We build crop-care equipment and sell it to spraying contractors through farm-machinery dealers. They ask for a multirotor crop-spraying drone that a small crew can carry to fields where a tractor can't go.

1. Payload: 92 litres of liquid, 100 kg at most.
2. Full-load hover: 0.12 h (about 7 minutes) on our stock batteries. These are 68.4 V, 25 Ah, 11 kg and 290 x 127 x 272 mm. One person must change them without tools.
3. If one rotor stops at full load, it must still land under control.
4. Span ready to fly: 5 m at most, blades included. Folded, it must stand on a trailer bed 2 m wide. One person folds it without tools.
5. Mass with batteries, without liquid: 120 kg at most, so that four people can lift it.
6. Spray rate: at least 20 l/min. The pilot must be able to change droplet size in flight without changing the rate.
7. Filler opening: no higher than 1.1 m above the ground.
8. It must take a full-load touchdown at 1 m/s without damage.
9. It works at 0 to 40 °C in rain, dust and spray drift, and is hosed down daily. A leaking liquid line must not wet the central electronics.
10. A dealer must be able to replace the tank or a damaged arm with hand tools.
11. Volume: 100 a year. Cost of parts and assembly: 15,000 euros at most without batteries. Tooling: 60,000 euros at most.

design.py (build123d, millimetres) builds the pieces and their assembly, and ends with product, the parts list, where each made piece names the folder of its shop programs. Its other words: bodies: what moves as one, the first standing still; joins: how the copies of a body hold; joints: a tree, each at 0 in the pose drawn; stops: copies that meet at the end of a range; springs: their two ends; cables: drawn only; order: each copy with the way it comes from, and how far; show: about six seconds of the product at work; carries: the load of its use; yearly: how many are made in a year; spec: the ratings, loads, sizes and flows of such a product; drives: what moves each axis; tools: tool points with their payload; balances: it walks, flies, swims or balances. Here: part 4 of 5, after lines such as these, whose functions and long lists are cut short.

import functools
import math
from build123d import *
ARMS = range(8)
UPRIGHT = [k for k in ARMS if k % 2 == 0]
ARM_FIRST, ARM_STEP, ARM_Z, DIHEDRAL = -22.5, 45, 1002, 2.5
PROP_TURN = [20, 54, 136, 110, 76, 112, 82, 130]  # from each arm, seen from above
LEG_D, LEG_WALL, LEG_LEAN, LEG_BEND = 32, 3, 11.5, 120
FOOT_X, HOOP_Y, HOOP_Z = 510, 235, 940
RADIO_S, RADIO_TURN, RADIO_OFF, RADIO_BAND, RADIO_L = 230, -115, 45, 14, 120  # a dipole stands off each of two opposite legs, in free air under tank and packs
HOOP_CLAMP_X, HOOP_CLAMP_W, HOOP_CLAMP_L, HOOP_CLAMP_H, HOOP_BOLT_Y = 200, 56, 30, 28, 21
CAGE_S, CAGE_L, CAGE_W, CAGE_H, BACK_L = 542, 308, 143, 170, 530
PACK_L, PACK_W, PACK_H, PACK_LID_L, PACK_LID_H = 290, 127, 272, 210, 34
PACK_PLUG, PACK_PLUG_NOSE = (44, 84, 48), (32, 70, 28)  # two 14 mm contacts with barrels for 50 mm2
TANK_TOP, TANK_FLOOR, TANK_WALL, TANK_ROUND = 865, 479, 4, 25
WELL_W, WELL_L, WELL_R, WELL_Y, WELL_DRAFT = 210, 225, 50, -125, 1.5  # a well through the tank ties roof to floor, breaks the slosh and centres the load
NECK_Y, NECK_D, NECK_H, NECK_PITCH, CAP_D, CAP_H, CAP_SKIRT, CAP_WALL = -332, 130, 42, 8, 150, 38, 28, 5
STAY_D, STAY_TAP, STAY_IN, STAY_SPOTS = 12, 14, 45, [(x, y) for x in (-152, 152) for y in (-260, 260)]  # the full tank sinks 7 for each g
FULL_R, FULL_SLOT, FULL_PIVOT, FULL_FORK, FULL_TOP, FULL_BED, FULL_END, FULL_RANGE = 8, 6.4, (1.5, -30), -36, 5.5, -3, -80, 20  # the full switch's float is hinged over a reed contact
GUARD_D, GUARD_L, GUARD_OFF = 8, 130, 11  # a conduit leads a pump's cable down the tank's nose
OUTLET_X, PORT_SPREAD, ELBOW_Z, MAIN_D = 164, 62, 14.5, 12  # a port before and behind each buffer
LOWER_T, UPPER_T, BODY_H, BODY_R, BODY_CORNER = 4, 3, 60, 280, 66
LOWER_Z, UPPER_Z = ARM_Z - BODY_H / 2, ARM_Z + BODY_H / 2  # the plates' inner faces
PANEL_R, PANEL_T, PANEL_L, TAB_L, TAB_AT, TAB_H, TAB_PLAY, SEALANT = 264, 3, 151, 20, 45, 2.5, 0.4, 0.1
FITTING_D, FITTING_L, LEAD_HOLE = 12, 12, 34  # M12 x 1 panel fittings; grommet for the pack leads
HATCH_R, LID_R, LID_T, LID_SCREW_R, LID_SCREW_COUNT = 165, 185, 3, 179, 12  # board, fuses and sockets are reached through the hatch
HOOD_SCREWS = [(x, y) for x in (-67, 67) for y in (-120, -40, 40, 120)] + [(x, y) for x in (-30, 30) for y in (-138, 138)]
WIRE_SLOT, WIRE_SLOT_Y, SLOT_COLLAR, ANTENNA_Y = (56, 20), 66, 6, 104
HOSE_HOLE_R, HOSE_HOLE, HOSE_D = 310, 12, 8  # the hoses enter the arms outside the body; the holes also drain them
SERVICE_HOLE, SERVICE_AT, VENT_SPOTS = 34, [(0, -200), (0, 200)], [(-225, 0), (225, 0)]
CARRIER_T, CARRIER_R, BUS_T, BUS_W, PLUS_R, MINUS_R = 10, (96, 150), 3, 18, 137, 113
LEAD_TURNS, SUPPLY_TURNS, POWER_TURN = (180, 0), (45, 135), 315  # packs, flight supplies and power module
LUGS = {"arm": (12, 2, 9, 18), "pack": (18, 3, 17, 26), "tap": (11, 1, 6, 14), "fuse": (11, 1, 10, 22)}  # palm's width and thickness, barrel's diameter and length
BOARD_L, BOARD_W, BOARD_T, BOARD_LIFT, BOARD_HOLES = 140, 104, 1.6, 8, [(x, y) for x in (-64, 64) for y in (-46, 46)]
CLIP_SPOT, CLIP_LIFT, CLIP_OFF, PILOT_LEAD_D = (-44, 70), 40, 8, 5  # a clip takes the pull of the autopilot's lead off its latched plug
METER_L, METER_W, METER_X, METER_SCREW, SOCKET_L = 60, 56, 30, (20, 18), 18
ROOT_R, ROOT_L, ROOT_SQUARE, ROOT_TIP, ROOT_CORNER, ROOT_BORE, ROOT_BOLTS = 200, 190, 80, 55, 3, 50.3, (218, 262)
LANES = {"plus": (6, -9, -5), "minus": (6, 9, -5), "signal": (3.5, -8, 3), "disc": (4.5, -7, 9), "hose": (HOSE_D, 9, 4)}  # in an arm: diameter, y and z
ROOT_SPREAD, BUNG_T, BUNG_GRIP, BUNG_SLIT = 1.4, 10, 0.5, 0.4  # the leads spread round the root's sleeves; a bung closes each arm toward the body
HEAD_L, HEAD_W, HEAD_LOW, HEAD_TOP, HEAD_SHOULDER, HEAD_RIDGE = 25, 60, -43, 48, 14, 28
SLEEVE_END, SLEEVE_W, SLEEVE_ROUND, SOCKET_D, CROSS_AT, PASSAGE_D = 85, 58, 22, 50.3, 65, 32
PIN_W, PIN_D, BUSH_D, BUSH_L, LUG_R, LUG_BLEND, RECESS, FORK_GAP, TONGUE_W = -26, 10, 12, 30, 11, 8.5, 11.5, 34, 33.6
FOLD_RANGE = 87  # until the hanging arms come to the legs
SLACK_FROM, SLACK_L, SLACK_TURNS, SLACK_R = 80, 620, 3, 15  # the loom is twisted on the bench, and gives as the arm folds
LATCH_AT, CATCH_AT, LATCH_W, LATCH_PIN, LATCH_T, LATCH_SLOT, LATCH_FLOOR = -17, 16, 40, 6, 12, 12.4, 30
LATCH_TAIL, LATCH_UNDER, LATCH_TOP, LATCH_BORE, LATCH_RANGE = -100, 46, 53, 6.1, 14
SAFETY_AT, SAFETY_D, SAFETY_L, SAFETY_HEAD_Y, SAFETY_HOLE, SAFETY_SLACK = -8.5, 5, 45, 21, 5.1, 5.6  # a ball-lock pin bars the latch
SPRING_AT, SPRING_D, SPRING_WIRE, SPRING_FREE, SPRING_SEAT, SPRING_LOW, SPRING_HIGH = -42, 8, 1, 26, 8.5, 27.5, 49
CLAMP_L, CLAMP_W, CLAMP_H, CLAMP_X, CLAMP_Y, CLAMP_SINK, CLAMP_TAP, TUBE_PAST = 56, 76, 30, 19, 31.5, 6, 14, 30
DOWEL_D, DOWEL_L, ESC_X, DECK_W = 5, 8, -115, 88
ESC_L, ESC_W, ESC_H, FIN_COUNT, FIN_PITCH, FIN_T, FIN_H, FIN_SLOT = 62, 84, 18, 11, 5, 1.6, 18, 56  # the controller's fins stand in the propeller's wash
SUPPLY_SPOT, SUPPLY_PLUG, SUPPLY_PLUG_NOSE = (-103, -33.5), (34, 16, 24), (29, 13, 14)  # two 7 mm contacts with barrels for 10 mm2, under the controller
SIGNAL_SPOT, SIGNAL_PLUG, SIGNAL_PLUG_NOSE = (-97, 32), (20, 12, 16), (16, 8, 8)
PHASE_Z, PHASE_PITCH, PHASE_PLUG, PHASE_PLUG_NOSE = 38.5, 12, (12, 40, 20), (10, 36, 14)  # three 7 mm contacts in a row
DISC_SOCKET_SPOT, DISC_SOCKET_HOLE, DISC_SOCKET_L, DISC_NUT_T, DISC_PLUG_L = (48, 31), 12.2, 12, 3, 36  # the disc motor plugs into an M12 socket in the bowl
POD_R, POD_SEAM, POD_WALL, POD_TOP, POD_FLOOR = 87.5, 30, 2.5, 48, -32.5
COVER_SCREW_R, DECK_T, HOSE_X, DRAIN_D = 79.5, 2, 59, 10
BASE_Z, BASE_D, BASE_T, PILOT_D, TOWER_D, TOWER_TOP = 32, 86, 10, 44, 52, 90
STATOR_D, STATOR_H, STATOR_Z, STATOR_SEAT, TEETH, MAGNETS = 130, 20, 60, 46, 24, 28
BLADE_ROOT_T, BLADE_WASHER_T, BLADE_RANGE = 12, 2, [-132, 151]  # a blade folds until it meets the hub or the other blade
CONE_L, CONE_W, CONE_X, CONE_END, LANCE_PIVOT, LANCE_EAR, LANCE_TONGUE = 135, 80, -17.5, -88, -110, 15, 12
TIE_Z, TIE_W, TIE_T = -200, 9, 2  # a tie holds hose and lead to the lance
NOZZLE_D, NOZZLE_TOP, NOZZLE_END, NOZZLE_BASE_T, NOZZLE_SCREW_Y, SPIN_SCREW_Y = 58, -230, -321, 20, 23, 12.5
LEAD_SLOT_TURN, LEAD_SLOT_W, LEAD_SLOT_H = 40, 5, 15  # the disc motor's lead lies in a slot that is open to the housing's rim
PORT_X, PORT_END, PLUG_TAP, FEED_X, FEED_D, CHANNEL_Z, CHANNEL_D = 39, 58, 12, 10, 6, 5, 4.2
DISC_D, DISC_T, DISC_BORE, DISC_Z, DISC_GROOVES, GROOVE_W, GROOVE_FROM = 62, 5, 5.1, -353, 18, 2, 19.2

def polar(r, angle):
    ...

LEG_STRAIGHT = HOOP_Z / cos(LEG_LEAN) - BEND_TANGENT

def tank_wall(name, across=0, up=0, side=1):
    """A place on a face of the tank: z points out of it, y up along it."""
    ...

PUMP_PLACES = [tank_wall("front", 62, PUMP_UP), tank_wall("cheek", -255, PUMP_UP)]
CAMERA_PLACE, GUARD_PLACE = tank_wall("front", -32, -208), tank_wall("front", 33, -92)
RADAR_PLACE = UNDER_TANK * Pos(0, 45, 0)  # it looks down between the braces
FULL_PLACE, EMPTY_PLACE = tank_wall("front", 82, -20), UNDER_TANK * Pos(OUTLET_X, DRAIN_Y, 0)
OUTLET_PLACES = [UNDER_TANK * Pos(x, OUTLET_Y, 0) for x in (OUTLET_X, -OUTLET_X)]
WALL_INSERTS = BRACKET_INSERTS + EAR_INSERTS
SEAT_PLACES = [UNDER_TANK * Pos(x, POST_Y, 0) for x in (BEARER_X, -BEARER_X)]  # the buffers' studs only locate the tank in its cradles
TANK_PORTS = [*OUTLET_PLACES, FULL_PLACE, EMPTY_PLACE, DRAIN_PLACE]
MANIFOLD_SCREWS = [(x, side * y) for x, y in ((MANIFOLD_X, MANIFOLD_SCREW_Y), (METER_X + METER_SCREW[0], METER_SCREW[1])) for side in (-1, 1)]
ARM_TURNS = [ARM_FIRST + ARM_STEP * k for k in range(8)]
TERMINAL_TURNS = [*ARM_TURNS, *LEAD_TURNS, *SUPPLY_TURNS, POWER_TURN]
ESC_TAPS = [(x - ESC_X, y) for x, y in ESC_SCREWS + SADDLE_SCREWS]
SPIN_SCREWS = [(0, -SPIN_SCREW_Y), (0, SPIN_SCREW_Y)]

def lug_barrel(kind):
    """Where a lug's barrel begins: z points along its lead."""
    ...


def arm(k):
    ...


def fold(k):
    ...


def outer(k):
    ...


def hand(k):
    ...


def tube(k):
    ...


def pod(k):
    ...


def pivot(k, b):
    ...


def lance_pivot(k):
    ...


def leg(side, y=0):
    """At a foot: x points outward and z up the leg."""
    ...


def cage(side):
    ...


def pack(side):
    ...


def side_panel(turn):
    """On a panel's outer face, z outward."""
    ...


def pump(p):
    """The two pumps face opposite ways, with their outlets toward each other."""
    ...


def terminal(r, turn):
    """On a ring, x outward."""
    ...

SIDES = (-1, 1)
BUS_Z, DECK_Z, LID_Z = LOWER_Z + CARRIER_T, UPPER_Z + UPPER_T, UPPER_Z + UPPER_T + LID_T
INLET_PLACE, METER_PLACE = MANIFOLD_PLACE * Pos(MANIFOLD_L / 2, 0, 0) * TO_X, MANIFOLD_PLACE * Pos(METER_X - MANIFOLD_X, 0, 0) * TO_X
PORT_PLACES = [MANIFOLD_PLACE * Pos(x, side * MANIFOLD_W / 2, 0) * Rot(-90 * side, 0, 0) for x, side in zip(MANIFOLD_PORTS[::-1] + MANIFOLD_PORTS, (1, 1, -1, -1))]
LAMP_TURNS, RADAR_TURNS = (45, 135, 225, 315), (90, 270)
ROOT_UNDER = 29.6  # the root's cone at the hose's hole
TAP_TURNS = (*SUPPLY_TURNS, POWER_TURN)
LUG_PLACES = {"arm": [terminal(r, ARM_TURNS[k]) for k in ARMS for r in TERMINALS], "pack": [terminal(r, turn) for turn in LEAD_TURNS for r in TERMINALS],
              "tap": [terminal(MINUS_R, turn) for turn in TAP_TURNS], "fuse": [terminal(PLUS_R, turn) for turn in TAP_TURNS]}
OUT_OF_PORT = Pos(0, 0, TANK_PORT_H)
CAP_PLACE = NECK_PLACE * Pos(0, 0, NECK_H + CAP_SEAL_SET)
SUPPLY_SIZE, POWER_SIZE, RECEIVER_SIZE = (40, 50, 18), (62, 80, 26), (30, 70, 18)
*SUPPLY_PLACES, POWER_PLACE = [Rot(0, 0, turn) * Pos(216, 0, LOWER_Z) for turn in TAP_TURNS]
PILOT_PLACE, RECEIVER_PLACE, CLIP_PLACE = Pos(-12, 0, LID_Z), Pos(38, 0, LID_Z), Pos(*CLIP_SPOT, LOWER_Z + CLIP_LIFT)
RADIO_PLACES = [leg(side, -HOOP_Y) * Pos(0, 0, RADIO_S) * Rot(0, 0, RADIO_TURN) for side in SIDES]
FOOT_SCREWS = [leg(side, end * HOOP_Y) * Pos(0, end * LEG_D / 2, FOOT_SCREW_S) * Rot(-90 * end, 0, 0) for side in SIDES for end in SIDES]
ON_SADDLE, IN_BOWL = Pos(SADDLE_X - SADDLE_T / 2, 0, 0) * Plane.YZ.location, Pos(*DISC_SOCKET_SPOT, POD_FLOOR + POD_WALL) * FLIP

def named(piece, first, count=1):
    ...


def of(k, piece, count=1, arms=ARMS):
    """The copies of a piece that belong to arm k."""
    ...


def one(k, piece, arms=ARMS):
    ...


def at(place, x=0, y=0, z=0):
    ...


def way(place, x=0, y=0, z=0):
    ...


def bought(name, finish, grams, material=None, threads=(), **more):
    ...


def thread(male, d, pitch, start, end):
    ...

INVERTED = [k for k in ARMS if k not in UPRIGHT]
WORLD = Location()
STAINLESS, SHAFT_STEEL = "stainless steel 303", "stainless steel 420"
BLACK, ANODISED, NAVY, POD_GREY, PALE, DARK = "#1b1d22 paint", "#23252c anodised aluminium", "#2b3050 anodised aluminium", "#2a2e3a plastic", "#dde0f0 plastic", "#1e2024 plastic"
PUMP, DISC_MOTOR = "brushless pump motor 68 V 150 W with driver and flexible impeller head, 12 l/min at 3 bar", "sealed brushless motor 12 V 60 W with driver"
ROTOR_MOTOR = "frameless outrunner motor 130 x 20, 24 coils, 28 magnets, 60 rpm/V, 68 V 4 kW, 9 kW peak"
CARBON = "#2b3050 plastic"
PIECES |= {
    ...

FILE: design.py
    "Service grommet": bought("membrane grommet 34 for 4 mm sheet", "black rubber", 5, "rubber"),
    "Slot grommet": bought("oval collar grommet 56 x 20 for 3 mm sheet", "black rubber", 5, "rubber"),
    "Blind grommet": bought("blind grommet 12 for 2.5 mm sheet", "black rubber", 1, "rubber"),
    "Hose grommet": bought("sleeve grommet 12", "black rubber", 1, "rubber"),
    "Port grommet": bought("sleeve grommet 46", "black rubber", 4, "rubber"),
    "Vent plug": bought("breather and drain plug M12x1", DARK, 3, "PA6", [thread(True, FITTING_D, 1, (0, 0, 0), (0, 0, -LOWER_T))]),
    "Arm lug": bought("angled crimp lug 10 mm2 M6 with insulating sleeve", "#e0a820 plastic", 6, "copper"),
    "Pack lug": bought("angled crimp lug 50 mm2 M6 with insulating sleeve", "#e0a820 plastic", 26, "copper"),
    "Tap lug": bought("insulated ring terminal 2.5 mm2 M6", "#2850b0 plastic", 2, "copper"),
    "Fused lug": bought("insulated ring terminal 2.5 mm2 M6 with in-line fuse 20 A 80 V", "#b02820 plastic", 6),
    "Supply plug": bought("sealed keyed two-pole plug 150 A with 7 mm contacts", DARK, 38),
    "Signal plug": bought("sealed keyed four-pole signal plug", DARK, 5),
    "Phase plug": bought("sealed keyed three-pole motor plug 120 A, 200 A peak, with 7 mm contacts", DARK, 40),
    "Disc socket": bought("M12 panel connector, T-coded, four poles 12 A IP67", "brass", 11, threads=[thread(True, FITTING_D, 1, (0, 0, 0), (0, 0, DISC_SOCKET_L))]),
    "Socket nut": bought("panel nut M12x1, 14 across the flats", "brass", 1.4, "brass C360", [thread(False, FITTING_D, 1, (0, 0, 0), (0, 0, DISC_NUT_T))]),
    "Disc plug": bought("M12 cable connector with coupling nut, T-coded, four poles 12 A IP67", DARK, 14, threads=[thread(False, FITTING_D, 1, (0, 0, -6), (0, 0, 0))]),
    **{name: bought(f"hexagon pillar M3 x {high}, male and female", "brass", grams, "brass C360", [thread(True, 3, 0.5, (0, 0, 0), (0, 0, -LOWER_T)), thread(False, 3, 0.5, (0, 0, high), (0, 0, high - 6))])
       for name, high, grams in (("Board pillar", BOARD_LIFT, 2), ("Clip pillar", CLIP_LIFT, 9))},
    "Power module": bought("potted power module 68 V to 12 V 50 A, with two 68 V outlets fused at 5 A", "aluminium", 290),
    "Flight supply": bought("potted converter 68 V to 12 V 3 A, fused at 2 A", "aluminium", 50),
    "Autopilot": bought("autopilot 12 V 4 W with locking plugs, two redundant supply inlets, inertial unit, barometer and RTK receiver", "#55585e paint", 190),
    "Receiver": bought("radio link 2.4 GHz 12 V 6 W with two antenna ports: control receiver with stop output, telemetry and video transmitter", DARK, 60),
    "Satellite antenna": bought("helical RTK antenna with M6 stud", DARK, 35, threads=[thread(True, 6, 1, (0, 0, 0), (0, 0, -12))]),
    "Root washer": bought("heavy washer DIN 7349 6.4 x 17 x 3", "stainless steel", 4.6, "stainless steel 304"),
    "Tank washer": bought("large washer ISO 7093 6.4 x 18 x 1.6", "blackened steel", 2.8, "stainless steel 304"),
    "Inner tube": bought("carbon fibre tube 50 x 46 x 400", CARBON, 185),
    "Outer tube": bought("carbon fibre tube 50 x 46 x 882", CARBON, 410),
    "Safety pin": bought("ball-lock pin 5 x 40", "stainless steel", 12, STAINLESS),
    "Fold bush": bought("steel-backed PTFE plain bush 10 x 12 x 30", "bronze", 8, "mild steel S235"),
    "Motor controller": bought("potted motor controller 68 V 120 A, 200 A peak, IP67, in a finned heat sink", ANODISED, 340,
                               threads=[thread(False, 4, 0.7, (x, y, 0), (x, y, 9)) for x, y in ESC_TAPS]),
    "Stator": bought(ROTOR_MOTOR, "copper", 1150),
    "Magnet ring": bought(ROTOR_MOTOR, "#23252c paint", 450, "mild steel S235"),
    "Upper blade": bought("carbon folding propeller blade 55 x 20 inch, anticlockwise", "#9aa2a6 plastic", 200),
    "Lower blade": bought("carbon folding propeller blade 55 x 20 inch, clockwise", "#9aa2a6 plastic", 200),
    "Blade washer": bought("steel-backed PTFE thrust washer 14.2 x 38 x 2", "steel", 14, "stainless steel 304"),
    "Blade spring": bought("disc spring DIN 2093 C 28, 1.8 mm free, 700 N as fitted", "stainless steel", 3, "stainless spring steel 301"),
    "Check valve": bought("diaphragm check valve 0.7 bar, push-in socket and stem 8 mm", DARK, 21, "PP"),
    "Disc motor": bought(DISC_MOTOR, "aluminium", 120, threads=[thread(False, 3, 0.5, (x, y, 0), (x, y, 7)) for x, y in SPIN_SCREWS]),
    "Disc spindle": bought(DISC_MOTOR, "steel", 50, threads=[thread(True, 5, 0.8, (0, 0, DISC_Z - NOZZLE_END + 1), (0, 0, DISC_Z - NOZZLE_END - 5))]),
}

BODIES, JOINS, JOINTS, STOPS, SPRINGS, DRIVES, CABLES, STOW = {"frame": []}, [], [], [], [], [], [], {}


def hinge(name, on, place, axis, copies, **more):
    BODIES[name] = copies
    JOINTS.append({"name": name, "type": "hinge", "on": on, "moves": name, "at": at(place), "axis": way(place, *axis), **more})


def join(kind, *pairs):
    JOINS.extend([a, b, kind] for a, b in pairs)


def blades(k):
    return of(k, "Upper blade", 2, UPRIGHT) if k in UPRIGHT else of(k, "Lower blade", 2, INVERTED)


def bung_of(k):
    return one(k, "Lance bung", UPRIGHT) if k in UPRIGHT else one(k, "Tube bung", INVERTED)


PANEL_UNITS, PANELS = named("Lamp", 1, 4) + named("Obstacle radar", 1, 2), named("Side panel", 1, 6) + named("Lead panel", 1, 2)
TANK_INSERT_NAMES = named("Wall insert", 1, len(WALL_INSERTS)) + named("Seat insert", 1, 2)
PORT_FITTINGS = [*named("Outlet strainer", 1, 2), "@full switch", "Empty switch-1", "Drain plug-1"]
MODULES = [*named("Flight supply", 1, 2), "Power module-1"]

# TIG welds; the tubes keep 110 MPa beside them, and carry 23 to 27 MPa for each g there. On its buffers and rubber feet a loaded touchdown at 1 m/s is 3.5 g
join("weld", *[(f"Leg hoop-{n}", f"Long brace-{n}") for n in (1, 2)], *[(f"Cage-{n}", f"Back plate-{n}") for n in (1, 2)],
     *[(f"{a}-{n}", f"{b}-{m}") for a, b in (("Leg hoop", "Side brace"), ("Long brace", "Bearer")) for n in (1, 2) for m in (1, 2)])
join("press", *[(f"Foot-{n}", f"Leg hoop-{h}") for n, h in zip((1, 2, 3, 4), (2, 1, 1, 2))], ("Cap seal-1", "Tank cap-1"),
     *[(f"Terminal nut-{n + 1}", ("Plus ring-1", "Minus ring-1")[n // len(TERMINAL_TURNS)]) for n in range(2 * len(TERMINAL_TURNS))])
join("press", *[(f"Pack plug-{n}", f"Pack-{n}") for n in (1, 2)])  # plugged in and latched, and pulled by hand
join("press", *[(c, "Tank-1") for c in TANK_INSERT_NAMES])  # knurled, and set hot
join("snap", *[(f"Lead grommet-{n}", f"Lead panel-{n}") for n in (1, 2)], *[(c, "Lower plate-1") for c in named("Service grommet", 1, 2)], *[(c, "Hatch lid-1") for c in named("Slot grommet", 1, 2)],
     ("Breather valve-1", "Tank cap-1"), ("Relief valve-1", "Tank cap-1"))
join("clamp", ("Radio antenna-1", "Leg hoop-2"), ("Radio antenna-2", "Leg hoop-1"))
join("glue", *[(c, "Lower plate-1") for c in MODULES], ("Autopilot-1", "Hatch lid-1"), ("Receiver-1", "Hatch lid-1"),  # adhesive pads and tape
     *[(f"Pack pad-{8 * n - i}", f"{'Back plate' if i > 5 else 'Cage'}-{n}") for n in (1, 2) for i in range(8)])
join("glue", *[(c, plate) for c in PANELS for plate in ("Lower plate-1", "Upper plate-1")], *zip(PANEL_UNITS, PANELS))  # sealant
join("glue", *[(f"Leg sleeve-{n}", f"Leg hoop-{h}") for n, h in enumerate((2, 2, 1, 1, 1, 1, 2, 2), 1)],
     *[(f"Leg liner-{n}", f"Leg hoop-{h}") for n, h in enumerate((2, 1, 1, 2), 1)])  # epoxy, after welding and coating; a gauge rod pushes each liner to its place
join("glue", *zip(named("Stay screw", 1, len(STAY_SPOTS)), named("Tank stay", 1, len(STAY_SPOTS))), *zip(named("Panel nut", 1, 6), PANEL_UNITS))  # thread locker
join("glue", *[(c, "Hatch lid-1") for c in named("Hood screw", 1, len(HOOD_SCREWS))])  # thread sealant, which a key undoes
join("weld", *[(c, "Tank-1") for c in ["Filler neck-1", *named("Stay boss", 1, len(STAY_SPOTS)), *named("Tank port", 1, len(TANK_PORTS))]])  # spin welds
join("tie", *[(f"Strap-{n}", f"{piece}-{n}") for n in (1, 2) for piece in ("Cage", "Back plate", "Pack")])  # looped through the slots, drawn tight over the pack and closed by hook and loop

BODIES["cap"] = ["Tank cap-1", "Cap seal-1", "Breather valve-1", "Relief valve-1"]
JOINTS.append({"name": "cap", "type": "screw", "on": "frame", "moves": "cap", "at": at(CAP_PLACE), "axis": [0, 0, 1], "pitch": NECK_PITCH, "range": [0, 360 * 3],
               "comes_out": True, "holds_by": ["Cap seal-1", "Filler neck-1"]})
hinge("full float", "frame", FULL_PLACE * OUT_OF_PORT * Pos(0, *FULL_PIVOT), (1, 0, 0), ["Full float-1"], range=[0, FULL_RANGE], holds_by="load")
STOPS += [{"joint": "full float", "at": end, "between": ["Full float-1", "Full switch-1"]} for end in (0, FULL_RANGE)]

for k in ARMS:
    n, lance = k + 1, k in UPRIGHT
    stowed = (90 if lance else 118) - hand(k) * PROP_TURN[k]
    STOW[k] = {f"rotor {n}": stowed, f"blade {n}a": 84, f"blade {n}b": -84, **({f"lance {n}": 90} if lance else {}), f"safety pin {n}": SAFETY_L + 5, f"latch {n}": LATCH_RANGE}
    BODIES[f"safety pin {n}"] = of(k, "Safety pin")
    JOINTS.append({"name": f"safety pin {n}", "type": "slide", "on": "frame", "moves": f"safety pin {n}", "at": at(fold(k), SAFETY_AT, 0, LATCH_W), "axis": way(fold(k), 0, 1, 0),
                   "range": [0, SAFETY_L + 5], "comes_out": True})
    hinge(f"latch {n}", "frame", fold(k) * Pos(LATCH_AT, 0, LATCH_W), (0, -1, 0), of(k, "Fold latch"), range=[0, LATCH_RANGE], after={f"safety pin {n}": SAFETY_L + 5})
    hinge(f"fold {n}", "frame", fold(k) * Pos(0, 0, PIN_W), (0, 1, 0),
          [c for piece, count in (("Fold tongue", 1), ("Fold bush", 1), ("Catch pin", 1), ("Outer tube", 1), ("Port grommet", 1), ("Motor clamp", 2), ("Clamp dowel", 1), ("Clamp screw", 4), ("Pod deck", 1),
                                  ("Motor controller", 1), ("Controller screw", 2), ("Pod cover", 1), ("Cover screw", 4), ("Pod bowl", 1), ("Motor base", 1), ("Stator", 1), ("Bearing outer ring", 2),
                                  ("Catch nut", 1), ("Controller saddle", 1), ("Saddle strap", 1), ("Saddle screw", 2), ("Blade strap", 1), ("Supply plug", 1), ("Signal plug", 1), ("Phase plug", 1))
           for c in of(k, piece, count)] + [of(k, piece, 2)[1] for piece in ("Cross sleeve", "Cross bolt", "Cross nut")]
          + ([c for piece, count in (("Lance bracket", 1), ("Bracket screw", 2), ("Lance tongue", 1), ("Tongue screw", 2), ("Disc socket", 1), ("Socket nut", 1), ("Disc plug", 1))
              for c in of(k, piece, count, UPRIGHT)] if lance else [*of(k, "Bowl screw", 2, INVERTED), one(k, "Blind grommet", INVERTED)]),
          range=[0, FOLD_RANGE], after=STOW[k], holds_by=[one(k, "Fold latch"), one(k, "Catch pin")])
    hinge(f"rotor {n}", f"fold {n}", pod(k), (0, 0, 1),
          [c for piece, count in (("Magnet ring", 1), ("Motor bell", 1), ("Motor shaft", 1), ("Shaft spacer", 1), ("Bearing spacer", 1), ("Shaft washer", 1), ("Shaft screw", 1), ("Bearing inner ring", 2),
                                  ("Propeller hub", 1), ("Hub screw", 4), ("Blade washer", 4), ("Hub plate", 1), ("Blade spring", 2), ("Pivot sleeve", 2), ("Blade screw", 2)) for c in of(k, piece, count)])
    for b in (0, 1):
        hinge(f"blade {n}{'ab'[b]}", f"rotor {n}", pivot(k, b), (0, 0, 1), [blades(k)[b]], range=BLADE_RANGE, holds_by=[of(k, "Blade washer", 4)[2 * b], blades(k)[b]])
    DRIVES.append({"joint": f"rotor {n}", "by": [one(k, "Stator"), one(k, "Magnet ring")], "rated": 17, "peak": 30, "speed": 16800, "brake": False})
    STOPS += [{"joint": f"fold {n}", "at": end, "between": [one(k, "Fold tongue"), one(k, "Fold fork")]} for end in (0, FOLD_RANGE)]
    STOPS += [{"joint": f"latch {n}", "at": end, "between": [one(k, "Fold latch"), one(k, piece)]} for end, piece in ((0, "Catch pin"), (LATCH_RANGE, "Fold fork"))]
    SPRINGS.append({"copy": one(k, "Latch spring"), "from": ["frame", at(fold(k), SPRING_AT, 0, SPRING_LOW)], "to": [f"latch {n}", at(fold(k), SPRING_AT, 0, SPRING_HIGH)]})
    join("glue", *[(one(k, a), one(k, b)) for a, b in (("Inner tube", "Arm root"), ("Inner tube", "Fold fork"), ("Outer tube", "Fold tongue"), ("Stator", "Motor base"), ("Magnet ring", "Motor bell"))],
         *[(c, one(k, "Arm root")) for c in of(k, "Root sleeve", 2)], *zip(of(k, "Cross sleeve", 2), (one(k, "Fold fork"), one(k, "Fold tongue"))))  # epoxy
    join("press", *[(one(k, a), one(k, b)) for a, b in (("Fold bush", "Fold tongue"), ("Latch pin", "Fold fork"), ("Motor shaft", "Motor bell"), ("Port grommet", "Outer tube"))],
         (one(k, "Clamp dowel"), of(k, "Motor clamp", 2)[1]), *[(c, one(k, "Motor shaft")) for c in of(k, "Bearing inner ring", 2)], (bung_of(k), one(k, "Inner tube")))
    join("glue", *[(c, one(k, "Motor base")) for c in of(k, "Bearing outer ring", 2)])  # retaining compound
    join("press", *[(one(k, piece), one(k, "Motor controller")) for piece in ("Supply plug", "Signal plug", "Phase plug")])  # plugged in and latched, and pulled by hand
    join("tie", (one(k, "Blade strap"), one(k, "Outer tube")))
    join("snap", (one(k, "Pin clip"), one(k, "Fold pin")))
    join("glue", *[(c, one(k, into)) for screw, count, into in (("Shaft screw", 1, "Motor shaft"), ("Hub screw", 4, "Motor bell"), ("Blade screw", 2, "Propeller hub"), ("Clamp screw", 4, "Motor base"))
                   for c in of(k, screw, count)])  # thread locker, which a key undoes
    if lance:
        mine = functools.partial(one, k, arms=UPRIGHT)
        hinge(f"lance {n}", f"fold {n}", lance_pivot(k) * Pos(0, 0, LANCE_PIVOT), (0, 1, 0),
              [mine(piece) for piece in ("Lance knuckle", "Lance bolt", "Lance nut", "Lance tube", "Hose tie", "Nozzle housing", "Nozzle base", "Channel plug", "Valve fitting", "Check valve", "Disc motor")]
              + [c for piece in ("Lance washer", "Nozzle screw", "Disc motor screw") for c in of(k, piece, 2, UPRIGHT)], range=[0, 90], holds_by=[mine("Lance knuckle"), mine("Lance tongue")])
        hinge(f"disc {n}", f"lance {n}", pod(k) * Pos(0, 0, DISC_Z), (0, 0, 1), [mine(piece) for piece in ("Disc spindle", "Spray disc", "Disc nut")])
        DRIVES.append({"joint": f"disc {n}", "by": [mine("Disc motor"), mine("Disc spindle")], "rated": 0.07, "peak": 0.14, "speed": 39000, "brake": False})
        STOPS += [{"joint": f"lance {n}", "at": end, "between": [mine("Lance knuckle"), mine("Lance tongue")]} for end in (0, 90)]
        join("press", (mine("Hose grommet"), one(k, "Arm root")))
        join("press", (mine("Check valve"), mine("Valve fitting")))  # gripped by the fitting's collet, and freed by hand
        join("tie", (mine("Hose tie"), mine("Lance tube")))
        join("glue", (mine("Lance tube"), mine("Lance knuckle")), (mine("Lance tube"), mine("Nozzle housing")))  # epoxy
        join("glue", (mine("Disc nut"), mine("Disc spindle")), (mine("Channel plug"), mine("Nozzle base")), *[(c, mine("Lance tongue")) for c in of(k, "Tongue screw", 2, UPRIGHT)])  # thread locker
    else:
        join("snap", (one(k, "Blind grommet", INVERTED), one(k, "Pod bowl")))
for n, place in enumerate(PUMP_PLACES, 1):
    hinge(f"pump {n}", "frame", pump(place), (0, 0, 1), [f"Pump rotor-{n}"])
    DRIVES.append({"joint": f"pump {n}", "by": [f"Pump-{n}", f"Pump rotor-{n}"], "rated": 0.3, "peak": 0.6, "speed": 24000, "brake": False})

# Rails, and what they feed:
#   68.4 V, 370 A in loaded hover and 1180 A with all rotors at their peak: two fused packs in parallel (625 A each), 500 A plugs (700 A for 30 s), 50 mm2 leads, and the rings.
#     Either pack alone carries the hover. Bolted lugs on the rings feed
#     eight motor controllers by 10 mm2 leads (46 A each in hover, 146 A at the peak), and three phase leads of 10 mm2 go on to each stator (82 A, 190 A at the peak);
#     two flight supplies and the power module (14 A at its peak), each behind its own fuse; the module's two fused outlets feed the pumps and their drivers (2.2 A each).
#   12 V for flight, 0.9 A: each flight supply (3 A) has its own lead to one of the autopilot's two inlets, and either alone keeps it and the radio link running.
#   12 V for the payload, 22 A and 42 A at the peak: power module (50 A) to the hub board, and from it four disc motors (5 A each, 10 A at the peak, on 10 A blade fuses),
#     and three radars, camera and lamps, each on a resettable fuse. The autopilot takes nothing from this rail, and the motors' commands don't need it.
#   5 V, 0.2 A: the hub board's regulator, for flow meter and float switches.
#   Commands and reports pass through the hub board: one signal lead to each controller, pump and disc motor; radars and packs on CAN.
#     The autopilot's lead has a latched plug at each end, and a clip beside the board.
#   The camera's video lead goes to the radio link, which reaches the pilot by the better of its two antennas.
#   The motors have no brake or encoder. The radio disarms them, they stop when their signal is lost, and the pack plugs isolate the aircraft.
#   The stop button on the pilot's radio acts past the autopilot: the receiver's stop core works a gate on the hub board, through which all motor commands pass.
#     The gate is fed with the flight rail's 12 V by the autopilot's lead, starts shut, and keeps its state if the link drops.
#     The hub board reports that state through autopilot and telemetry, and the pilot's radio shows it.
# Each arm's loom is made up on the bench, with a braided sleeve where it crosses the fold, and is drawn in from the pod, lugs first, through the open tube;
#   its slit bung then goes round it and is pushed home through the hatch. A disc motor has a short lead of its own, which plugs into its pod.
# Liquid: two strainers in the tank's floor, two pumps (24 l/min at 3 bar together), flow meter, manifold, four check valves, four discs. None of it enters the body.
RED, RUBBER, HOSE = "red rubber", "black rubber", "#dfe8e0 plastic"
OUT, DOWNWARD, UPWARD = (1, 0, 0), (0, 0, -1), (0, 0, 1)
PLUG_Z = LOWER_Z + BOARD_LIFT + BOARD_T + 7  # the top of the hub board's signal sockets
WIRE_Z = UPPER_Z - 9
ESC_PLUGS = [(x, y) for x, y in ((60, -12), (60, 12), (16, 44), (-4, 44), (-60, 12), (-60, -12), (-12, -44), (16, -44))]

DISC_PLUGS = [(60, -30), (40, 44), (-60, 30), (-40, -44)]
AUX_PLUGS = {"supply": (54, 31), "autopilot": (-36, 42), "lamps": (-60, -30), "camera": (40, -44), "front radar": (4, -26), "rear radar": (4, 26), "terrain radar": (-16, 26),
             "pump 1": (20, -26), "pump 2": (32, -26), "flow meter": (-16, -26), "full": (-34, -26), "empty": (-34, 26), "pack 1": (-30, -4), "pack 2": (-12, -4)}


def stop(place, point, direction, body="frame"):
    return [body, at(place, *point), way(place, *direction)]


def cable(d, finish, *through):
    CABLES.append({"d": d, "finish": finish, "through": list(through)})


def from_board(spot):
    return stop(WORLD, (*spot, PLUG_Z), UPWARD)


def level_off(spot, toward):
    """Where a lead from the board has turned to run under the upper plate."""
    heading = (Vector(*toward) - Vector(*spot)).normalized()
    return stop(WORLD, tuple(Vector(*spot, WIRE_Z - 6) + 22 * heading), tuple(heading))


def from_lug(kind, r, turn):
    return stop(terminal(r, turn) * lug_barrel(kind), (0, 0, LUGS[kind][3]), UPWARD)


def through_root(k, lane):
    """Through the bung, and beside the root's sleeves."""
    _, y, z = LANES[lane]
    return [stop(arm(k), (r, ROOT_SPREAD * y, z), OUT) for r in (ROOT_R - 2, ROOT_BOLTS[1] + 10)]


def along_arm(k, lane):
    """Beside the sleeves of the fold, and in a loose twist through the outer tube."""
    _, y, z = LANES[lane]
    body, start, steps = f"fold {k + 1}", math.degrees(math.atan2(z, y)), 4 * SLACK_TURNS
    twist = 360 * SLACK_TURNS + (180 if k in UPRIGHT else 0)
    coil = [stop(outer(k) * Rot(start + twist * i / steps, 0, 0), (SLACK_FROM + SLACK_L * i / steps, SLACK_R, 0), (SLACK_L / math.radians(twist), 0, SLACK_R), body) for i in range(1, steps)]
    return [*[stop(fold(k), (-x, y, z), OUT) for x in (CROSS_AT, HEAD_L)], *[stop(outer(k), (x, y, z), OUT, body) for x in (HEAD_L, SLACK_FROM)], *coil,
            stop(tube(k), (SLACK_FROM + SLACK_L, -y, -z), OUT, body)]


def to_controller(k, lane, row, plug_end):
    """Out of the tube's end, back round the clamp in the inner or outer row, and up into a plug."""
    _, y, z = LANES[lane]
    side, low = math.copysign(1, plug_end[1]), -12 - 7 * row
    mouth, wide, body = TUBE_PAST + 3, side * (CLAMP_W / 2 + 11 + 7 * row), f"fold {k + 1}"
    return [stop(pod(k), point, direction, body) for point, direction in (
        ((mouth, -y, -z), OUT), ((mouth + abs(wide + y) / 2, (wide - y) / 2, -z), (0, side, 0)), ((mouth, wide, 2), (-1, 0, 0)), ((-mouth, wide - side, 0.6 * low), (-1, -0.2 * side, -0.15)),
        ((plug_end[0] + plug_end[2] - low, plug_end[1], low), (-1, 0, 0)), (plug_end, UPWARD))]


def phase_lead(k, y, side, *way_points):
    """From its plug round the motor's foot, which leaves length to pull the plug, and up to a coil; a way point is a bearing, radius and height, and the last is the coil's bearing."""
    body, (*free, last) = f"fold {k + 1}", way_points
    return [stop(pod(k), (ESC_X + ESC_L / 2 + PHASE_PLUG[2], y, PHASE_Z), OUT, body), *[stop(pod(k) * Rot(0, 0, side * turn), (r, 0, z), (0, -side, 0), body) for turn, r, z in free],
            stop(pod(k) * Rot(0, 0, side * last), (STATOR_D / 2 - 10, 0, STATOR_Z - 6), (0, -side, 1), body)]


def down_hole(hole, i):
    """Down through a service grommet, as the i-th cable in it."""
    x, y = polar(8, 60 * i)
    return stop(WORLD, (SERVICE_AT[hole][0] + x, SERVICE_AT[hole][1] + y, LOWER_Z), DOWNWARD)


def from_receiver(end, x):
    """Out of the radio link's front (-1) or back, and down through the lid."""
    return [stop(RECEIVER_PLACE, (x, end * RECEIVER_SIZE[1] / 2, 14), (0, end, 0)), stop(WORLD, (26 + x, end * (WIRE_SLOT_Y - 3), LID_Z + 17), (-1, 0.3 * end, 0)), stop(WORLD, (11 + x, end * WIRE_SLOT_Y, LID_Z), DOWNWARD)]


def over_rings(hole, i):
    return stop(WORLD, (8 * i - 20, SERVICE_AT[hole][1] * 0.7, WIRE_Z), (0, SERVICE_AT[hole][1], 0))


def over_nose(i, side):
    """Over the tank's top, beside the filler neck."""
    return [stop(WORLD, (side * (88 + 2 * i), -290, TANK_TOP + 6), (0, -1, 0)), stop(WORLD, (side * (76 + 2 * i), -408, TANK_TOP + 4), (-0.4 * side, -1, 0))]


def down_cheek(i):
    """Over the tank's shoulder and down its right cheek."""
    return [stop(WORLD, (70, -200 + 5 * i, 925), OUT), stop(WORLD, (255, -200 + 3 * i, 905), (1, 0, -0.3)), stop(tank_wall("cheek"), (-20 - 7 * i, -30, 9), (0, -1, 0))]


for k in ARMS:
    body = f"fold {k + 1}"
    for lane, finish, r, row in (("plus", RED, PLUS_R, 1), ("minus", RUBBER, MINUS_R, 0)):
        cable(LANES[lane][0], finish, from_lug("arm", r, ARM_TURNS[k]), *through_root(k, lane), *along_arm(k, lane), *to_controller(k, lane, row, (SUPPLY_SPOT[0] + 7 - 14 * row, SUPPLY_SPOT[1], BASE_Z - SUPPLY_PLUG[2])))
    cable(LANES["signal"][0], RUBBER, from_board(ESC_PLUGS[k]), stop(arm(k), (110, -8, WIRE_Z - ARM_Z), OUT), *through_root(k, "signal"), *along_arm(k, "signal"),
          *to_controller(k, "signal", 0, (*SIGNAL_SPOT, BASE_Z - SIGNAL_PLUG[2])))
    for lead in ((PHASE_PITCH, 1, (153, 53, PHASE_Z), 97), (0, 1, (155, 41, 49.5), (105, 40, 46), 52), (-PHASE_PITCH, -1, (153, 53, PHASE_Z), 97)):
        cable(6, RUBBER, *phase_lead(k, *lead))
    if k in UPRIGHT:
        lance, port, low = f"lance {k + 1}", PORT_PLACES[(k // 2 + 3) % 4], HOOP_Z - ARM_Z - (LEG_D / 2 + 8 if k % 4 else 0)  # two of them pass under the hoops
        cable(HOSE_D, HOSE, stop(port, (0, 0, 12), UPWARD), *[stop(arm(k), (r, 0, low), OUT) for r in (190, HOSE_HOLE_R - 32)], stop(arm(k), (HOSE_HOLE_R, 0, -ROOT_UNDER), UPWARD),
              stop(arm(k), (HOSE_HOLE_R + 34, 0, 5), OUT), *along_arm(k, "hose"), stop(pod(k), (TUBE_PAST - 4, -2, 0), OUT, body), stop(pod(k), (HOSE_X, 0, POD_FLOOR + 1), DOWNWARD, body),
              stop(pod(k), (PORT_X, 0, TIE_Z), DOWNWARD, lance), stop(pod(k), (PORT_X, 0, NOZZLE_END + 60), DOWNWARD, lance))
        cable(LANES["disc"][0], RUBBER, from_board(DISC_PLUGS[k // 2]), stop(arm(k), (110, -3, WIRE_Z - ARM_Z), OUT), *through_root(k, "disc"), *along_arm(k, "disc"),
              stop(pod(k), (TUBE_PAST, 9, 2), (1, 0.3, 0.2), body), stop(pod(k) * IN_BOWL, (0, 0, -10), UPWARD, body))
        cable(LANES["disc"][0], RUBBER, stop(pod(k) * IN_BOWL, (0, 0, DISC_SOCKET_L + DISC_PLUG_L), UPWARD, body), stop(pod(k), (PORT_X, (HOSE_D + LANES["disc"][0]) / 2, TIE_Z), DOWNWARD, lance),
              *[stop(pod(k) * Rot(0, 0, LEAD_SLOT_TURN), (r, 0, NOZZLE_END + LEAD_SLOT_H + z), direction, lance) for r, z, direction in ((43, 14, DOWNWARD), (NOZZLE_D / 2 - 2, -3, (-1, 0, 0)), (18, -3, (-1, 0, 0)))])
for n, (side, turn) in enumerate(zip(SIDES, LEAD_TURNS), 1):
    panel_way = Rot(0, 0, turn)
    for finish, r, y in ((RED, PLUS_R, -6.7), (RUBBER, MINUS_R, 6.7)):
        cable(13, finish, from_lug("pack", r, turn), *[stop(panel_way, (PANEL_R + x, y, ARM_Z - 2), OUT) for x in (-20, 20)], stop(panel_way, (372, 2 * y, 945), (0.3, 0, -1)),
              stop(pack(side), (0, 3 * y, PACK_H + PACK_PLUG[2]), DOWNWARD))
    cable(3, RUBBER, from_board(AUX_PLUGS[f"pack {n}"]), stop(panel_way, (110, 0, WIRE_Z), OUT), *[stop(panel_way, (PANEL_R + x, 0, ARM_Z + 9), OUT) for x in (-20, 20)],
          stop(panel_way, (382, 0, 948), (0.3, 0, -1)), stop(pack(side), (8, 0, PACK_H + PACK_PLUG[2]), DOWNWARD))
for turn, place, size in zip(TAP_TURNS, (*SUPPLY_PLACES, POWER_PLACE), (SUPPLY_SIZE, SUPPLY_SIZE, POWER_SIZE)):
    for kind, finish, r, y in (("fuse", RED, PLUS_R, -14), ("tap", RUBBER, MINUS_R, 14)):
        cable(3.5, finish, from_lug(kind, r, turn), stop(place, (-10, y, size[2]), (1, 0, -1)))
for side, place, turn in zip((1, -1), SUPPLY_PLACES, SUPPLY_TURNS):  # each with slack to lift the lid
    x = 8 if side > 0 else -23
    cable(3, RED, stop(place, (10, 0, SUPPLY_SIZE[2]), (-1, 0, 1)), stop(Rot(0, 0, turn), (130, -4, WIRE_Z - 8), (-1, 0, 0)), stop(WORLD, (x + 28 * side, 6, WIRE_Z - 4), (-side, 0, 0)),
          stop(WORLD, (x, 40, WIRE_Z - 8), (0, 1, 0)), stop(WORLD, (x, WIRE_SLOT_Y + 3, DECK_Z - 2), UPWARD), stop(WORLD, (x, 46, LID_Z + 19), (0, -1, 0)))
cable(7, RUBBER, stop(WORLD, (*AUX_PLUGS["supply"], PLUG_Z + 8), UPWARD), stop(WORLD, (72, 0, WIRE_Z - 2), (0.5, -1, 0)), stop(Rot(0, 0, POWER_TURN), (120, 0, WIRE_Z - 6), OUT),
      stop(POWER_PLACE, (-POWER_SIZE[0] / 2, 0, 20), OUT))
cable(PILOT_LEAD_D, RUBBER, stop(WORLD, (*AUX_PLUGS["autopilot"], PLUG_Z + 10), UPWARD), *[stop(CLIP_PLACE, (CLIP_OFF, y, PILOT_LEAD_D / 2 + 1.5), (0, 1, 0)) for y in (-5, 5)],
      *[stop(WORLD, (x, y, WIRE_Z - 4), direction) for x, y, direction in ((-54, 93, (-1, 0, 0)), (-72, 75, (0, -1, 0)), (-36, 4, OUT))],  # beyond the clip, slack to lift the lid
      stop(WORLD, (-14, 40, WIRE_Z - 8), (0, 1, 0)), stop(WORLD, (-14, WIRE_SLOT_Y + 3, DECK_Z), UPWARD), stop(PILOT_PLACE, (-2, 46, 19), (0, -1, 0)))
cable(3, RUBBER, stop(RECEIVER_PLACE, (0, RECEIVER_SIZE[1] / 2, 7), (0, 1, 0)), stop(WORLD, (26, 62, LID_Z + 10), (-1, 0, 0)), stop(PILOT_PLACE, (25, 46, 10), (0, -1, 0)))
# the stop core joins the autopilot's lead in the lid's slot, and runs on in it to the hub board
cable(2.5, RED, stop(RECEIVER_PLACE, (-6, RECEIVER_SIZE[1] / 2, 14), (0, 1, 0)), stop(WORLD, (0, WIRE_SLOT_Y, LID_Z + 30), (-1, 0, 0)), stop(WORLD, (-14, WIRE_SLOT_Y + 3, DECK_Z), DOWNWARD))
for side in SIDES:
    cable(3, RUBBER, stop(WORLD, (0, side * (ANTENNA_Y - 5), LID_Z + 14), (0, -side, 0)), stop(PILOT_PLACE, (12, side * 46, 14), (0, -side, 0)))
for turn in LAMP_TURNS + RADAR_TURNS:
    spot = AUX_PLUGS["lamps" if turn in LAMP_TURNS else "rear radar" if turn == 90 else "front radar"]
    cable(3, RUBBER, from_board(spot), level_off(spot, polar(130, turn)), stop(Rot(0, 0, turn), (130, 6, WIRE_Z), OUT), stop(Rot(0, 0, turn), (222, 0, ARM_Z + 12), (1, 0, -0.2)), stop(side_panel(turn), (0, 0, -FITTING_L), UPWARD))
for i, place in enumerate(PUMP_PLACES):
    lead = [*down_cheek(i), stop(tank_wall("cheek"), (-150, -156, 14), (-1, -0.4, 0))] if i else [*over_nose(4, 1), *[stop(GUARD_PLACE, (GUARD_OFF, end * GUARD_L / 2, GUARD_D / 2), (0, -1, 0)) for end in (1, -1)]]
    cable(4, RUBBER, from_board(AUX_PLUGS[f"pump {i + 1}"]), over_rings(0, i), down_hole(0, i), *lead, stop(pump(place), (-30, -12, 113) if i else (-12, 28, 113), (0.5, 0, -1) if i else (0.3, -0.6, -1)))
    # the pump's two supply cores join its lead above the grommet
    cable(3.5, RED, stop(POWER_PLACE, (-POWER_SIZE[0] / 2, -26 - 6 * i, 20), (-1, -0.5, 0.3)), stop(Rot(0, 0, 292), (166 + 6 * i, 0, LOWER_Z + 46), (0, -1, 0)), down_hole(0, i))
    if i == 0:
        suction = [stop(WORLD, (-80, -205, 470), (1, -0.3, 0.1)), stop(WORLD, (20, -245, 482), (1, -0.8, 0)), stop(WORLD, (60, -390, 430), (-0.4, -1, 0)), stop(pump(place), (-92, 0, -20), UPWARD)]
        delivery = [stop(pump(place), (90, 0, 62), UPWARD), stop(tank_wall("cheek"), (-215, -108, 30), (1, 0.6, -0.3))]
    else:
        suction = [stop(WORLD, (194, -232, 498), (0.7, -0.7, 0.6)), stop(WORLD, (258, -280, 550), (0.8, -0.6, 0.1))]
        delivery = [stop(pump(place), (90, 0, 62), UPWARD), stop(tank_wall("cheek"), (-250, -92, 50), (1, 0.2, -0.4)), stop(tank_wall("cheek"), (-130, -72, 16), (1, 0.3, 0))]
    cable(MAIN_D, HOSE, *[stop(OUTLET_PLACES[i] * OUT_OF_PORT, (0, y, ELBOW_Z), (0, -1, 0)) for y in (-24, -40)], *suction, stop(pump(place), (-52, 0, 20), OUT))
    cable(MAIN_D, HOSE, stop(pump(place), (52, 0, 20), OUT), *delivery, stop(tank_wall("cheek"), (-64 - 15 * i, -20, 14), (0, 1, 0)),
          stop(WORLD, (245, -125 - 25 * i, 915), (-0.5, 1, 0.3)), stop(METER_PLACE, (0, 12 - 24 * i, METER_L + 14), DOWNWARD))
cable(MAIN_D, HOSE, stop(METER_PLACE, (0, 0, 4 - SOCKET_L), DOWNWARD), stop(INLET_PLACE, (0, 0, SOCKET_L - 4), DOWNWARD))
for i, start, end in ((2, [from_board(AUX_PLUGS["camera"])], stop(CAMERA_PLACE, (0, 33, 20), (0, -1, 0))), (3, [from_board(AUX_PLUGS["full"])], stop(FULL_PLACE * OUT_OF_PORT, (0, 4, 16), (0, -1, 0))),
                      (5, from_receiver(-1, -6), stop(CAMERA_PLACE, (-12, 33, 20), (0, -1, 0)))):  # camera, full switch, video
    x = end[1][0]
    cable(2.5, PALE, *start, over_rings(0, i), down_hole(0, i), *over_nose(i, math.copysign(1, x)), stop(WORLD, (x - (0 if i == 3 else 10), -452 if i == 3 else -438, 842), DOWNWARD), end)
for hole, side, place in zip((1, 0), SIDES, RADIO_PLACES):  # each antenna's lead is tied under its hoop and down its leg
    under_hoop = Rot(0, 0, 90 - 90 * side) * Pos(0, -HOOP_Y, HOOP_Z - LEG_D / 2)
    cable(2.5, RUBBER, *from_receiver(-side, 6), over_rings(hole, 4), down_hole(hole, 4), *[stop(under_hoop, point, OUT) for point in ((60, 20, -4), (140, 0, -2), (HOOP_CLAMP_X, 0, -15))],
          *[stop(leg(side, -HOOP_Y), (0, -LEG_D / 2 - 2, s), DOWNWARD) for s in (LEG_STRAIGHT - 30, RADIO_S + 90)], stop(place, (RADIO_OFF, 0, RADIO_BAND), DOWNWARD))
WELL_BACK = WELL_Y + WELL_L / 2 - 20
for i, name, points in ((0, "terrain radar", [stop(RADAR_PLACE, (0, -30, 8), (0, 1, 0))]),
                        (1, "empty", [stop(WORLD, (-110, 10, TANK_FLOOR - 40), (-1, 0.4, -0.2)), stop(EMPTY_PLACE * OUT_OF_PORT, (0, 0, 10), DOWNWARD)])):  # down the well
    cable(3, RUBBER, from_board(AUX_PLUGS[name]), over_rings(1, i), down_hole(1, i), stop(WORLD, (-20 * i, 130, TANK_TOP + 20), (0, -1, 0)), stop(WORLD, (-20 * i, 20, TANK_TOP + 12), (0, -1, -0.2)),
          *[stop(WORLD, (-20 * i, WELL_BACK, z), DOWNWARD) for z in (TANK_TOP - 50, TANK_FLOOR + 20)], *points)
cable(3, RUBBER, from_board(AUX_PLUGS["flow meter"]), over_rings(1, 2), down_hole(1, 2), stop(WORLD, (30, 150, 938), (0.3, -1, 0)), stop(METER_PLACE, (0, METER_W / 2, 36), (0, -1, 0)))


def put(copies, place=WORLD, direction=UPWARD, travel=60):
    return {"put": [copies] if isinstance(copies, str) else copies, "from": way(place, *direction), "travel": travel}


def led(copy, place, *moves):
    """Brought in by several straight moves, listed from its place outward."""
    return {"put": [copy], "path": [[round(v, 3) for v in (place * Pos(*move)).position - place.position] for move in moves]}


def group(name, first, *steps):
    return {"group": name, "steps": [{"put": [first]}, *steps]}


def stub_steps(k):
    """Root, inner tube and fork are bonded and bolted in a jig; the stub then stands on its two dowels, and is screwed down before the next one comes."""
    name = f"stub {k + 1}"
    return [group(name, one(k, "Inner tube"), put(of(k, "Arm root"), arm(k), (-1, 0, 0), 200), put(of(k, "Fold fork"), arm(k), OUT, 70),
                  put([*of(k, "Root sleeve", 2), of(k, "Cross sleeve", 2)[0]], travel=70), put(of(k, "Cross bolt", 2)[0], travel=75), put(of(k, "Cross nut", 2)[0], WORLD, DOWNWARD, 15),
                  *([put(one(k, "Hose grommet", UPRIGHT), WORLD, DOWNWARD, 12)] if k in UPRIGHT else [])),
            put("@" + name, travel=20), put(of(k, "Root washer", 2), WORLD, DOWNWARD, 10), put(of(k, "Root bolt", 2), WORLD, DOWNWARD, 20)]


def arm_steps(k):
    n, p, sideways = k + 1, pod(k), (0, 1, 0)
    above, below = functools.partial(put, place=p), functools.partial(put, place=p, direction=DOWNWARD)
    mine, pair = functools.partial(one, k, arms=UPRIGHT), functools.partial(of, k, count=2, arms=UPRIGHT)
    bearings = list(zip(of(k, "Bearing outer ring", 2), of(k, "Bearing inner ring", 2)))
    steps = [
        group(f"rotor {n}", one(k, "Motor bell"), above(of(k, "Motor shaft"), travel=65), below(of(k, "Magnet ring"), travel=50), below(of(k, "Shaft spacer"))),
        group(f"motor {n}", one(k, "Motor base"), below(list(bearings[0]), travel=30), above(of(k, "Bearing spacer"), travel=40), above(list(bearings[1]), travel=15), above(of(k, "Stator"), travel=40),
              above(f"@rotor {n}"), below(of(k, "Shaft washer"), travel=20), below(of(k, "Shaft screw"), travel=35)),
        group(f"deck {n}", one(k, "Pod deck"), above(of(k, "Motor controller"), travel=20), below(of(k, "Controller screw", 2), travel=12)),
        group(f"clamp {n}", of(k, "Motor clamp", 2)[1], below(of(k, "Clamp dowel"), travel=10)),
        group(f"bowl {n}", one(k, "Pod bowl"), *([above(mine("Disc socket"), travel=15), below(mine("Socket nut"), travel=15)] if k in UPRIGHT else [below(one(k, "Blind grommet", INVERTED), travel=10)])),
        *([group(f"cone {n}", mine("Lance bracket"), below(mine("Lance tongue"), travel=10), above(pair("Tongue screw"), travel=65))] if k in UPRIGHT else []),
        group(f"arm {n}", one(k, "Outer tube"), put(of(k, "Fold tongue"), outer(k), (-1, 0, 0), 70), put(of(k, "Port grommet"), p, OUT, 12), {"put": of(k, "Blade strap"), "in_place": "wound"},
              put(of(k, "Cross sleeve", 2)[1], outer(k), UPWARD, 65), put(of(k, "Cross bolt", 2)[1], outer(k), UPWARD, 75), put(of(k, "Cross nut", 2)[1], outer(k), DOWNWARD, 15),
              put(of(k, "Fold bush"), outer(k), sideways, 50), put(of(k, "Catch pin"), outer(k), (0, -1, 0), 50), put(of(k, "Catch nut"), outer(k), sideways, 15),
              below(f"@clamp {n}", travel=30), above([of(k, "Motor clamp", 2)[0], one(k, "Controller saddle")], travel=30), above(f"@deck {n}", travel=30), above(f"@motor {n}", travel=45),
              below(of(k, "Clamp screw", 4), travel=75), below(of(k, "Saddle strap"), travel=30), below(of(k, "Saddle screw", 2), travel=55),
              led(one(k, "Phase plug"), p, (PHASE_PLUG_NOSE[2] + 1, 0, 0), (0, 110, 0)), below(of(k, "Supply plug") + of(k, "Signal plug"), travel=70),
              above(of(k, "Pod cover"), travel=80), below(of(k, "Cover screw", 4), travel=12), below(f"@bowl {n}", travel=70),
              *([below(f"@cone {n}", travel=20), below(pair("Bracket screw"), travel=70)] if k in UPRIGHT else [below(of(k, "Bowl screw", 2, INVERTED), travel=15)])),
        put(f"@arm {n}", outer(k), OUT, 40), put(of(k, "Fold pin"), fold(k), (0, -1, 0), 70), put(of(k, "Pin clip"), fold(k), (-1, 0, 0), 15),
        put(of(k, "Latch spring"), travel=30), put(of(k, "Fold latch"), travel=30), put(of(k, "Latch pin"), fold(k), sideways, 45), put(of(k, "Safety pin"), fold(k), sideways, 50),
        led(bung_of(k), arm(k), (-48, 0, 0), (0, 0, 70))]
    if k in UPRIGHT:
        steps += [
            group(f"nozzle {n}", mine("Nozzle base"), put(mine("Channel plug"), p, OUT, 15), above(mine("Valve fitting"), travel=15), above([mine("Disc motor"), mine("Disc spindle")], travel=40), below(pair("Disc motor screw"), travel=25)),
            group(f"lance {n}", mine("Lance tube"), below(mine("Hose tie"), travel=60), above(mine("Lance knuckle"), travel=30), below(mine("Nozzle housing"), travel=30), below(f"@nozzle {n}", travel=75), below(pair("Nozzle screw"), travel=25),
                  led(mine("Check valve"), p, (0, 0, 17), (40, 0, 0)), below(mine("Spray disc"), travel=15), below(mine("Disc nut"), travel=10)),
            below(f"@lance {n}", travel=40), put(pair("Lance washer")[0], p, OUT, 10), put(mine("Lance bolt"), p, OUT, 40),
            put(pair("Lance washer")[1], p, (-1, 0, 0), 15), put(mine("Lance nut"), p, (-1, 0, 0), 15), below(mine("Disc plug"), travel=15)]
    return steps


def propeller_steps(k):
    above, washers = functools.partial(put, place=pod(k), travel=45), of(k, "Blade washer", 4)
    return [above(of(k, "Propeller hub")), above(of(k, "Hub screw", 4)), above(of(k, "Pivot sleeve", 2)), above(of(k, "Blade spring", 2)),
            above(washers[::2]), above(blades(k)), above(washers[1::2]), above(of(k, "Hub plate")), above(of(k, "Blade screw", 2))]


def cage_steps(n, side):
    return [group(f"cage {n}", f"Back plate-{n}", put(f"Cage-{n}", cage(side), OUT, 20), put(named("Pack pad", 8 * n - 7, 8), cage(side), UPWARD, 170)),
            put(named("Leg sleeve", 4 * n - 3, 4), cage(side), OUT, 35), put(f"@cage {n}", cage(side), (-1, 0, 0), 150),
            put(named("Cage bolt", 4 * n - 3, 4), cage(side), OUT, 50), put(named("Cage nut", 4 * n - 3, 4), cage(side), (-1, 0, 0), 15)]


def pack_steps(n, side):
    return [led(f"Pack-{n}", cage(side), (0, 0, CAGE_H + 2), (200, 0, 0)),
            {"put": [f"Strap-{n}"], "in_place": "threaded"}, put(f"Pack plug-{n}", cage(side), UPWARD, PACK_PLUG_NOSE[2] + 4)]


WALL_SCREWS = named("Tank screw", 1, len(WALL_INSERTS))
ORDER = [
    {"put": ["Leg hoop-1"]}, put("Long brace-1", WORLD, DOWNWARD, 380), put(named("Side brace", 1, 2), WORLD, (0, 1, 0), 30), put(named("Bearer", 1, 2), WORLD, (0, 1, 0), 30),
    group("rear hoop", "Leg hoop-2", put("Long brace-2", WORLD, DOWNWARD, 380)), put("@rear hoop", WORLD, (0, 1, 0), 30),
    *[step for n, side in enumerate(SIDES, 1) for step in cage_steps(n, side)],
    *[put(copies, leg(side), DOWNWARD, travel) for n, side in enumerate(SIDES)
      for copies, travel in ((named("Leg liner", 2 * n + 1, 2), 410), (f"Radio antenna-{n + 1}", RADIO_S), (named("Foot", 2 * n + 1, 2), 30))],
    *[put(f"Foot screw-{n}", place, travel=20) for n, place in enumerate(FOOT_SCREWS, 1)],
    group("manifold", "Manifold-1", put("Main fitting-1", INLET_PLACE, travel=15), *[put(f"Hose fitting-{n}", place, travel=15) for n, place in enumerate(PORT_PLACES, 1)]),
    *[group(f"ring {n + 1}", name, put(named("Terminal nut", 1 + n * len(TERMINAL_TURNS), len(TERMINAL_TURNS)), WORLD, DOWNWARD, 8)) for n, name in enumerate(("Plus ring-1", "Minus ring-1"))],
    group("body", "Lower plate-1", put(["@manifold", "Flow meter-1"], WORLD, DOWNWARD, 20), put(named("Manifold screw", 1, len(MANIFOLD_SCREWS)), WORLD, DOWNWARD, 35),
          put(named("Vent plug", 1, 2) + named("Tank stay", 1, len(STAY_SPOTS)), WORLD, DOWNWARD, 10), put(named("Stay screw", 1, len(STAY_SPOTS)), travel=20), put(named("Service grommet", 1, 2), travel=10),
          put("Bus carrier-1", travel=20), put(named("Carrier screw", 1, 2), travel=20), put("@ring 1", travel=20), put("@ring 2", travel=20), put(named("Ring screw", 1, 8), travel=15),
          put(named("Board pillar", 1, 4), travel=15), put("Hub board-1", travel=40), put(named("Board screw", 1, 4), travel=15), put(MODULES, travel=20),
          *[step for k in ARMS for step in stub_steps(k)],
          *[step for n, (unit, turn) in enumerate(zip(PANEL_UNITS, LAMP_TURNS + RADAR_TURNS), 1)
            for step in (group(f"panel {n}", f"Side panel-{n}", put(unit, side_panel(turn), travel=15), put(f"Panel nut-{n}", side_panel(turn), DOWNWARD, 15)), put(f"@panel {n}", travel=70))],
          put(named("Lead panel", 1, 2), travel=70), *[put(f"Lead grommet-{n}", side_panel(turn), travel=12) for n, turn in enumerate(LEAD_TURNS, 1)],
          put("Upper plate-1", travel=20), put(named("Root washer", 2 * len(ARMS) + 1, 2 * len(ARMS)), travel=10), put(named("Root bolt", 2 * len(ARMS) + 1, 2 * len(ARMS)), travel=20)),
    put(named("Hoop clamp", 1, 4), travel=25), put("@body", travel=130), put(named("Hoop bolt", 1, 8), travel=75),
    put(named("Hoop clamp", 5, 4), WORLD, DOWNWARD, 45), put(named("Hoop nut", 1, 8), WORLD, DOWNWARD, 15),
    {"group": "full switch", "steps": [{"put": ["Full switch-1", "Full float-1"]}, put("Switch nut-1", FULL_PLACE, DOWNWARD, 90)]},
    group("tank", "Tank-1", *[put(name, place, travel=20) for name, place in zip(TANK_INSERT_NAMES, WALL_INSERTS + SEAT_PLACES)], put(["Filler neck-1", *named("Stay boss", 1, len(STAY_SPOTS))], travel=30),
          *[put(f"Tank port-{n}", place, travel=10) for n, place in enumerate(TANK_PORTS, 1)], put(named("Tank cradle", 1, 2), WORLD, DOWNWARD, 30), put(named("Buffer", 1, 2), WORLD, DOWNWARD, 20),
          *[put(fitting, place, travel=85) for fitting, place in zip(PORT_FITTINGS, TANK_PORTS)],
          *[step for n, place in enumerate(PUMP_PLACES, 1) for step in (put(f"Pump bracket-{n}", place, travel=20), put(named("Tank washer", 4 * n - 3, 4), place, travel=20),
                                                                           put(WALL_SCREWS[4 * n - 4:4 * n], place, travel=20))],
          *[step for piece, place, screws in (("Camera-1", CAMERA_PLACE, WALL_SCREWS[8:10]), ("Lead guard-1", GUARD_PLACE, WALL_SCREWS[10:11]), ("Terrain radar-1", RADAR_PLACE, WALL_SCREWS[11:]))
            for step in (put(piece, place, travel=20), put(screws, place, travel=50))]),
    # the tank slides in low from the front and is raised onto its stays; it comes out the same way once the two posts are off
    {"put": ["@tank"], "path": [[0, 0, -STAY_IN - 2], [0, -720, 0]]}, put(named("Tank post", 1, 2), WORLD, OUT, 60),
    {"put": named("Buffer screw", 1, 2), "path": [[0, 0, -18], [0, -45, 0]]}, put(named("Post nut", 1, 2), WORLD, (0, -1, 0), 40), put(named("Post bolt", 1, 2), WORLD, DOWNWARD, 55),
    group("cap", "Tank cap-1", put(["Cap seal-1", "Breather valve-1"], WORLD, DOWNWARD, 45), put("Relief valve-1", travel=20)), put("@cap", travel=30),
    *[step for n, place in enumerate(PUMP_PLACES, 1) for step in (put([f"Pump-{n}", f"Pump rotor-{n}"], place, travel=100), put(named("Pump screw", 2 * n - 1, 2), pump(place), DOWNWARD, 15))],
    *[step for k in ARMS for step in arm_steps(k)],
    *[led(f"{piece}-{n}", place, (0, 0, 12), (-25, 0, 0), (0, 0, 50))
      for piece, kind in (("Arm lug", "arm"), ("Pack lug", "pack"), ("Tap lug", "tap"), ("Fused lug", "fuse")) for n, place in enumerate(LUG_PLACES[kind], 1)],
    put(named("Terminal screw", 1, sum(map(len, LUG_PLACES.values()))), travel=15), *[put(name, travel=15) for name in ("Clip pillar-1", "Lead clip-1", "Clip screw-1")],
    group("lid", "Hatch lid-1", put(["Autopilot-1", "Receiver-1", *named("Satellite antenna", 1, 2), *named("Slot grommet", 1, 2)], travel=20), put(["Lid seal-1", *named("Antenna nut", 1, 2)], WORLD, DOWNWARD, 15),
          put("Hood gasket-1", travel=115), put("Hood-1", travel=115), put(named("Hood screw", 1, len(HOOD_SCREWS)), travel=20)),
    put("@lid", travel=20), put(named("Lid screw", 1, LID_SCREW_COUNT), travel=10),
    *[step for k in ARMS for step in propeller_steps(k)],
    *[step for n, side in enumerate(SIDES, 1) for step in pack_steps(n, side)]]


def running(turns):
    """Every rotor, disc and pump after so many turns of the rotors."""
    return {**{f"rotor {k + 1}": 360 * turns for k in ARMS}, **{f"disc {k + 1}": -720 * turns for k in UPRIGHT}, "pump 1": 540 * turns, "pump 2": 540 * turns}


def stowing(*kinds, turns=0):
    return {name: angle + 360 * turns for k in ARMS for name, angle in STOW[k].items() if name.startswith(kinds)}
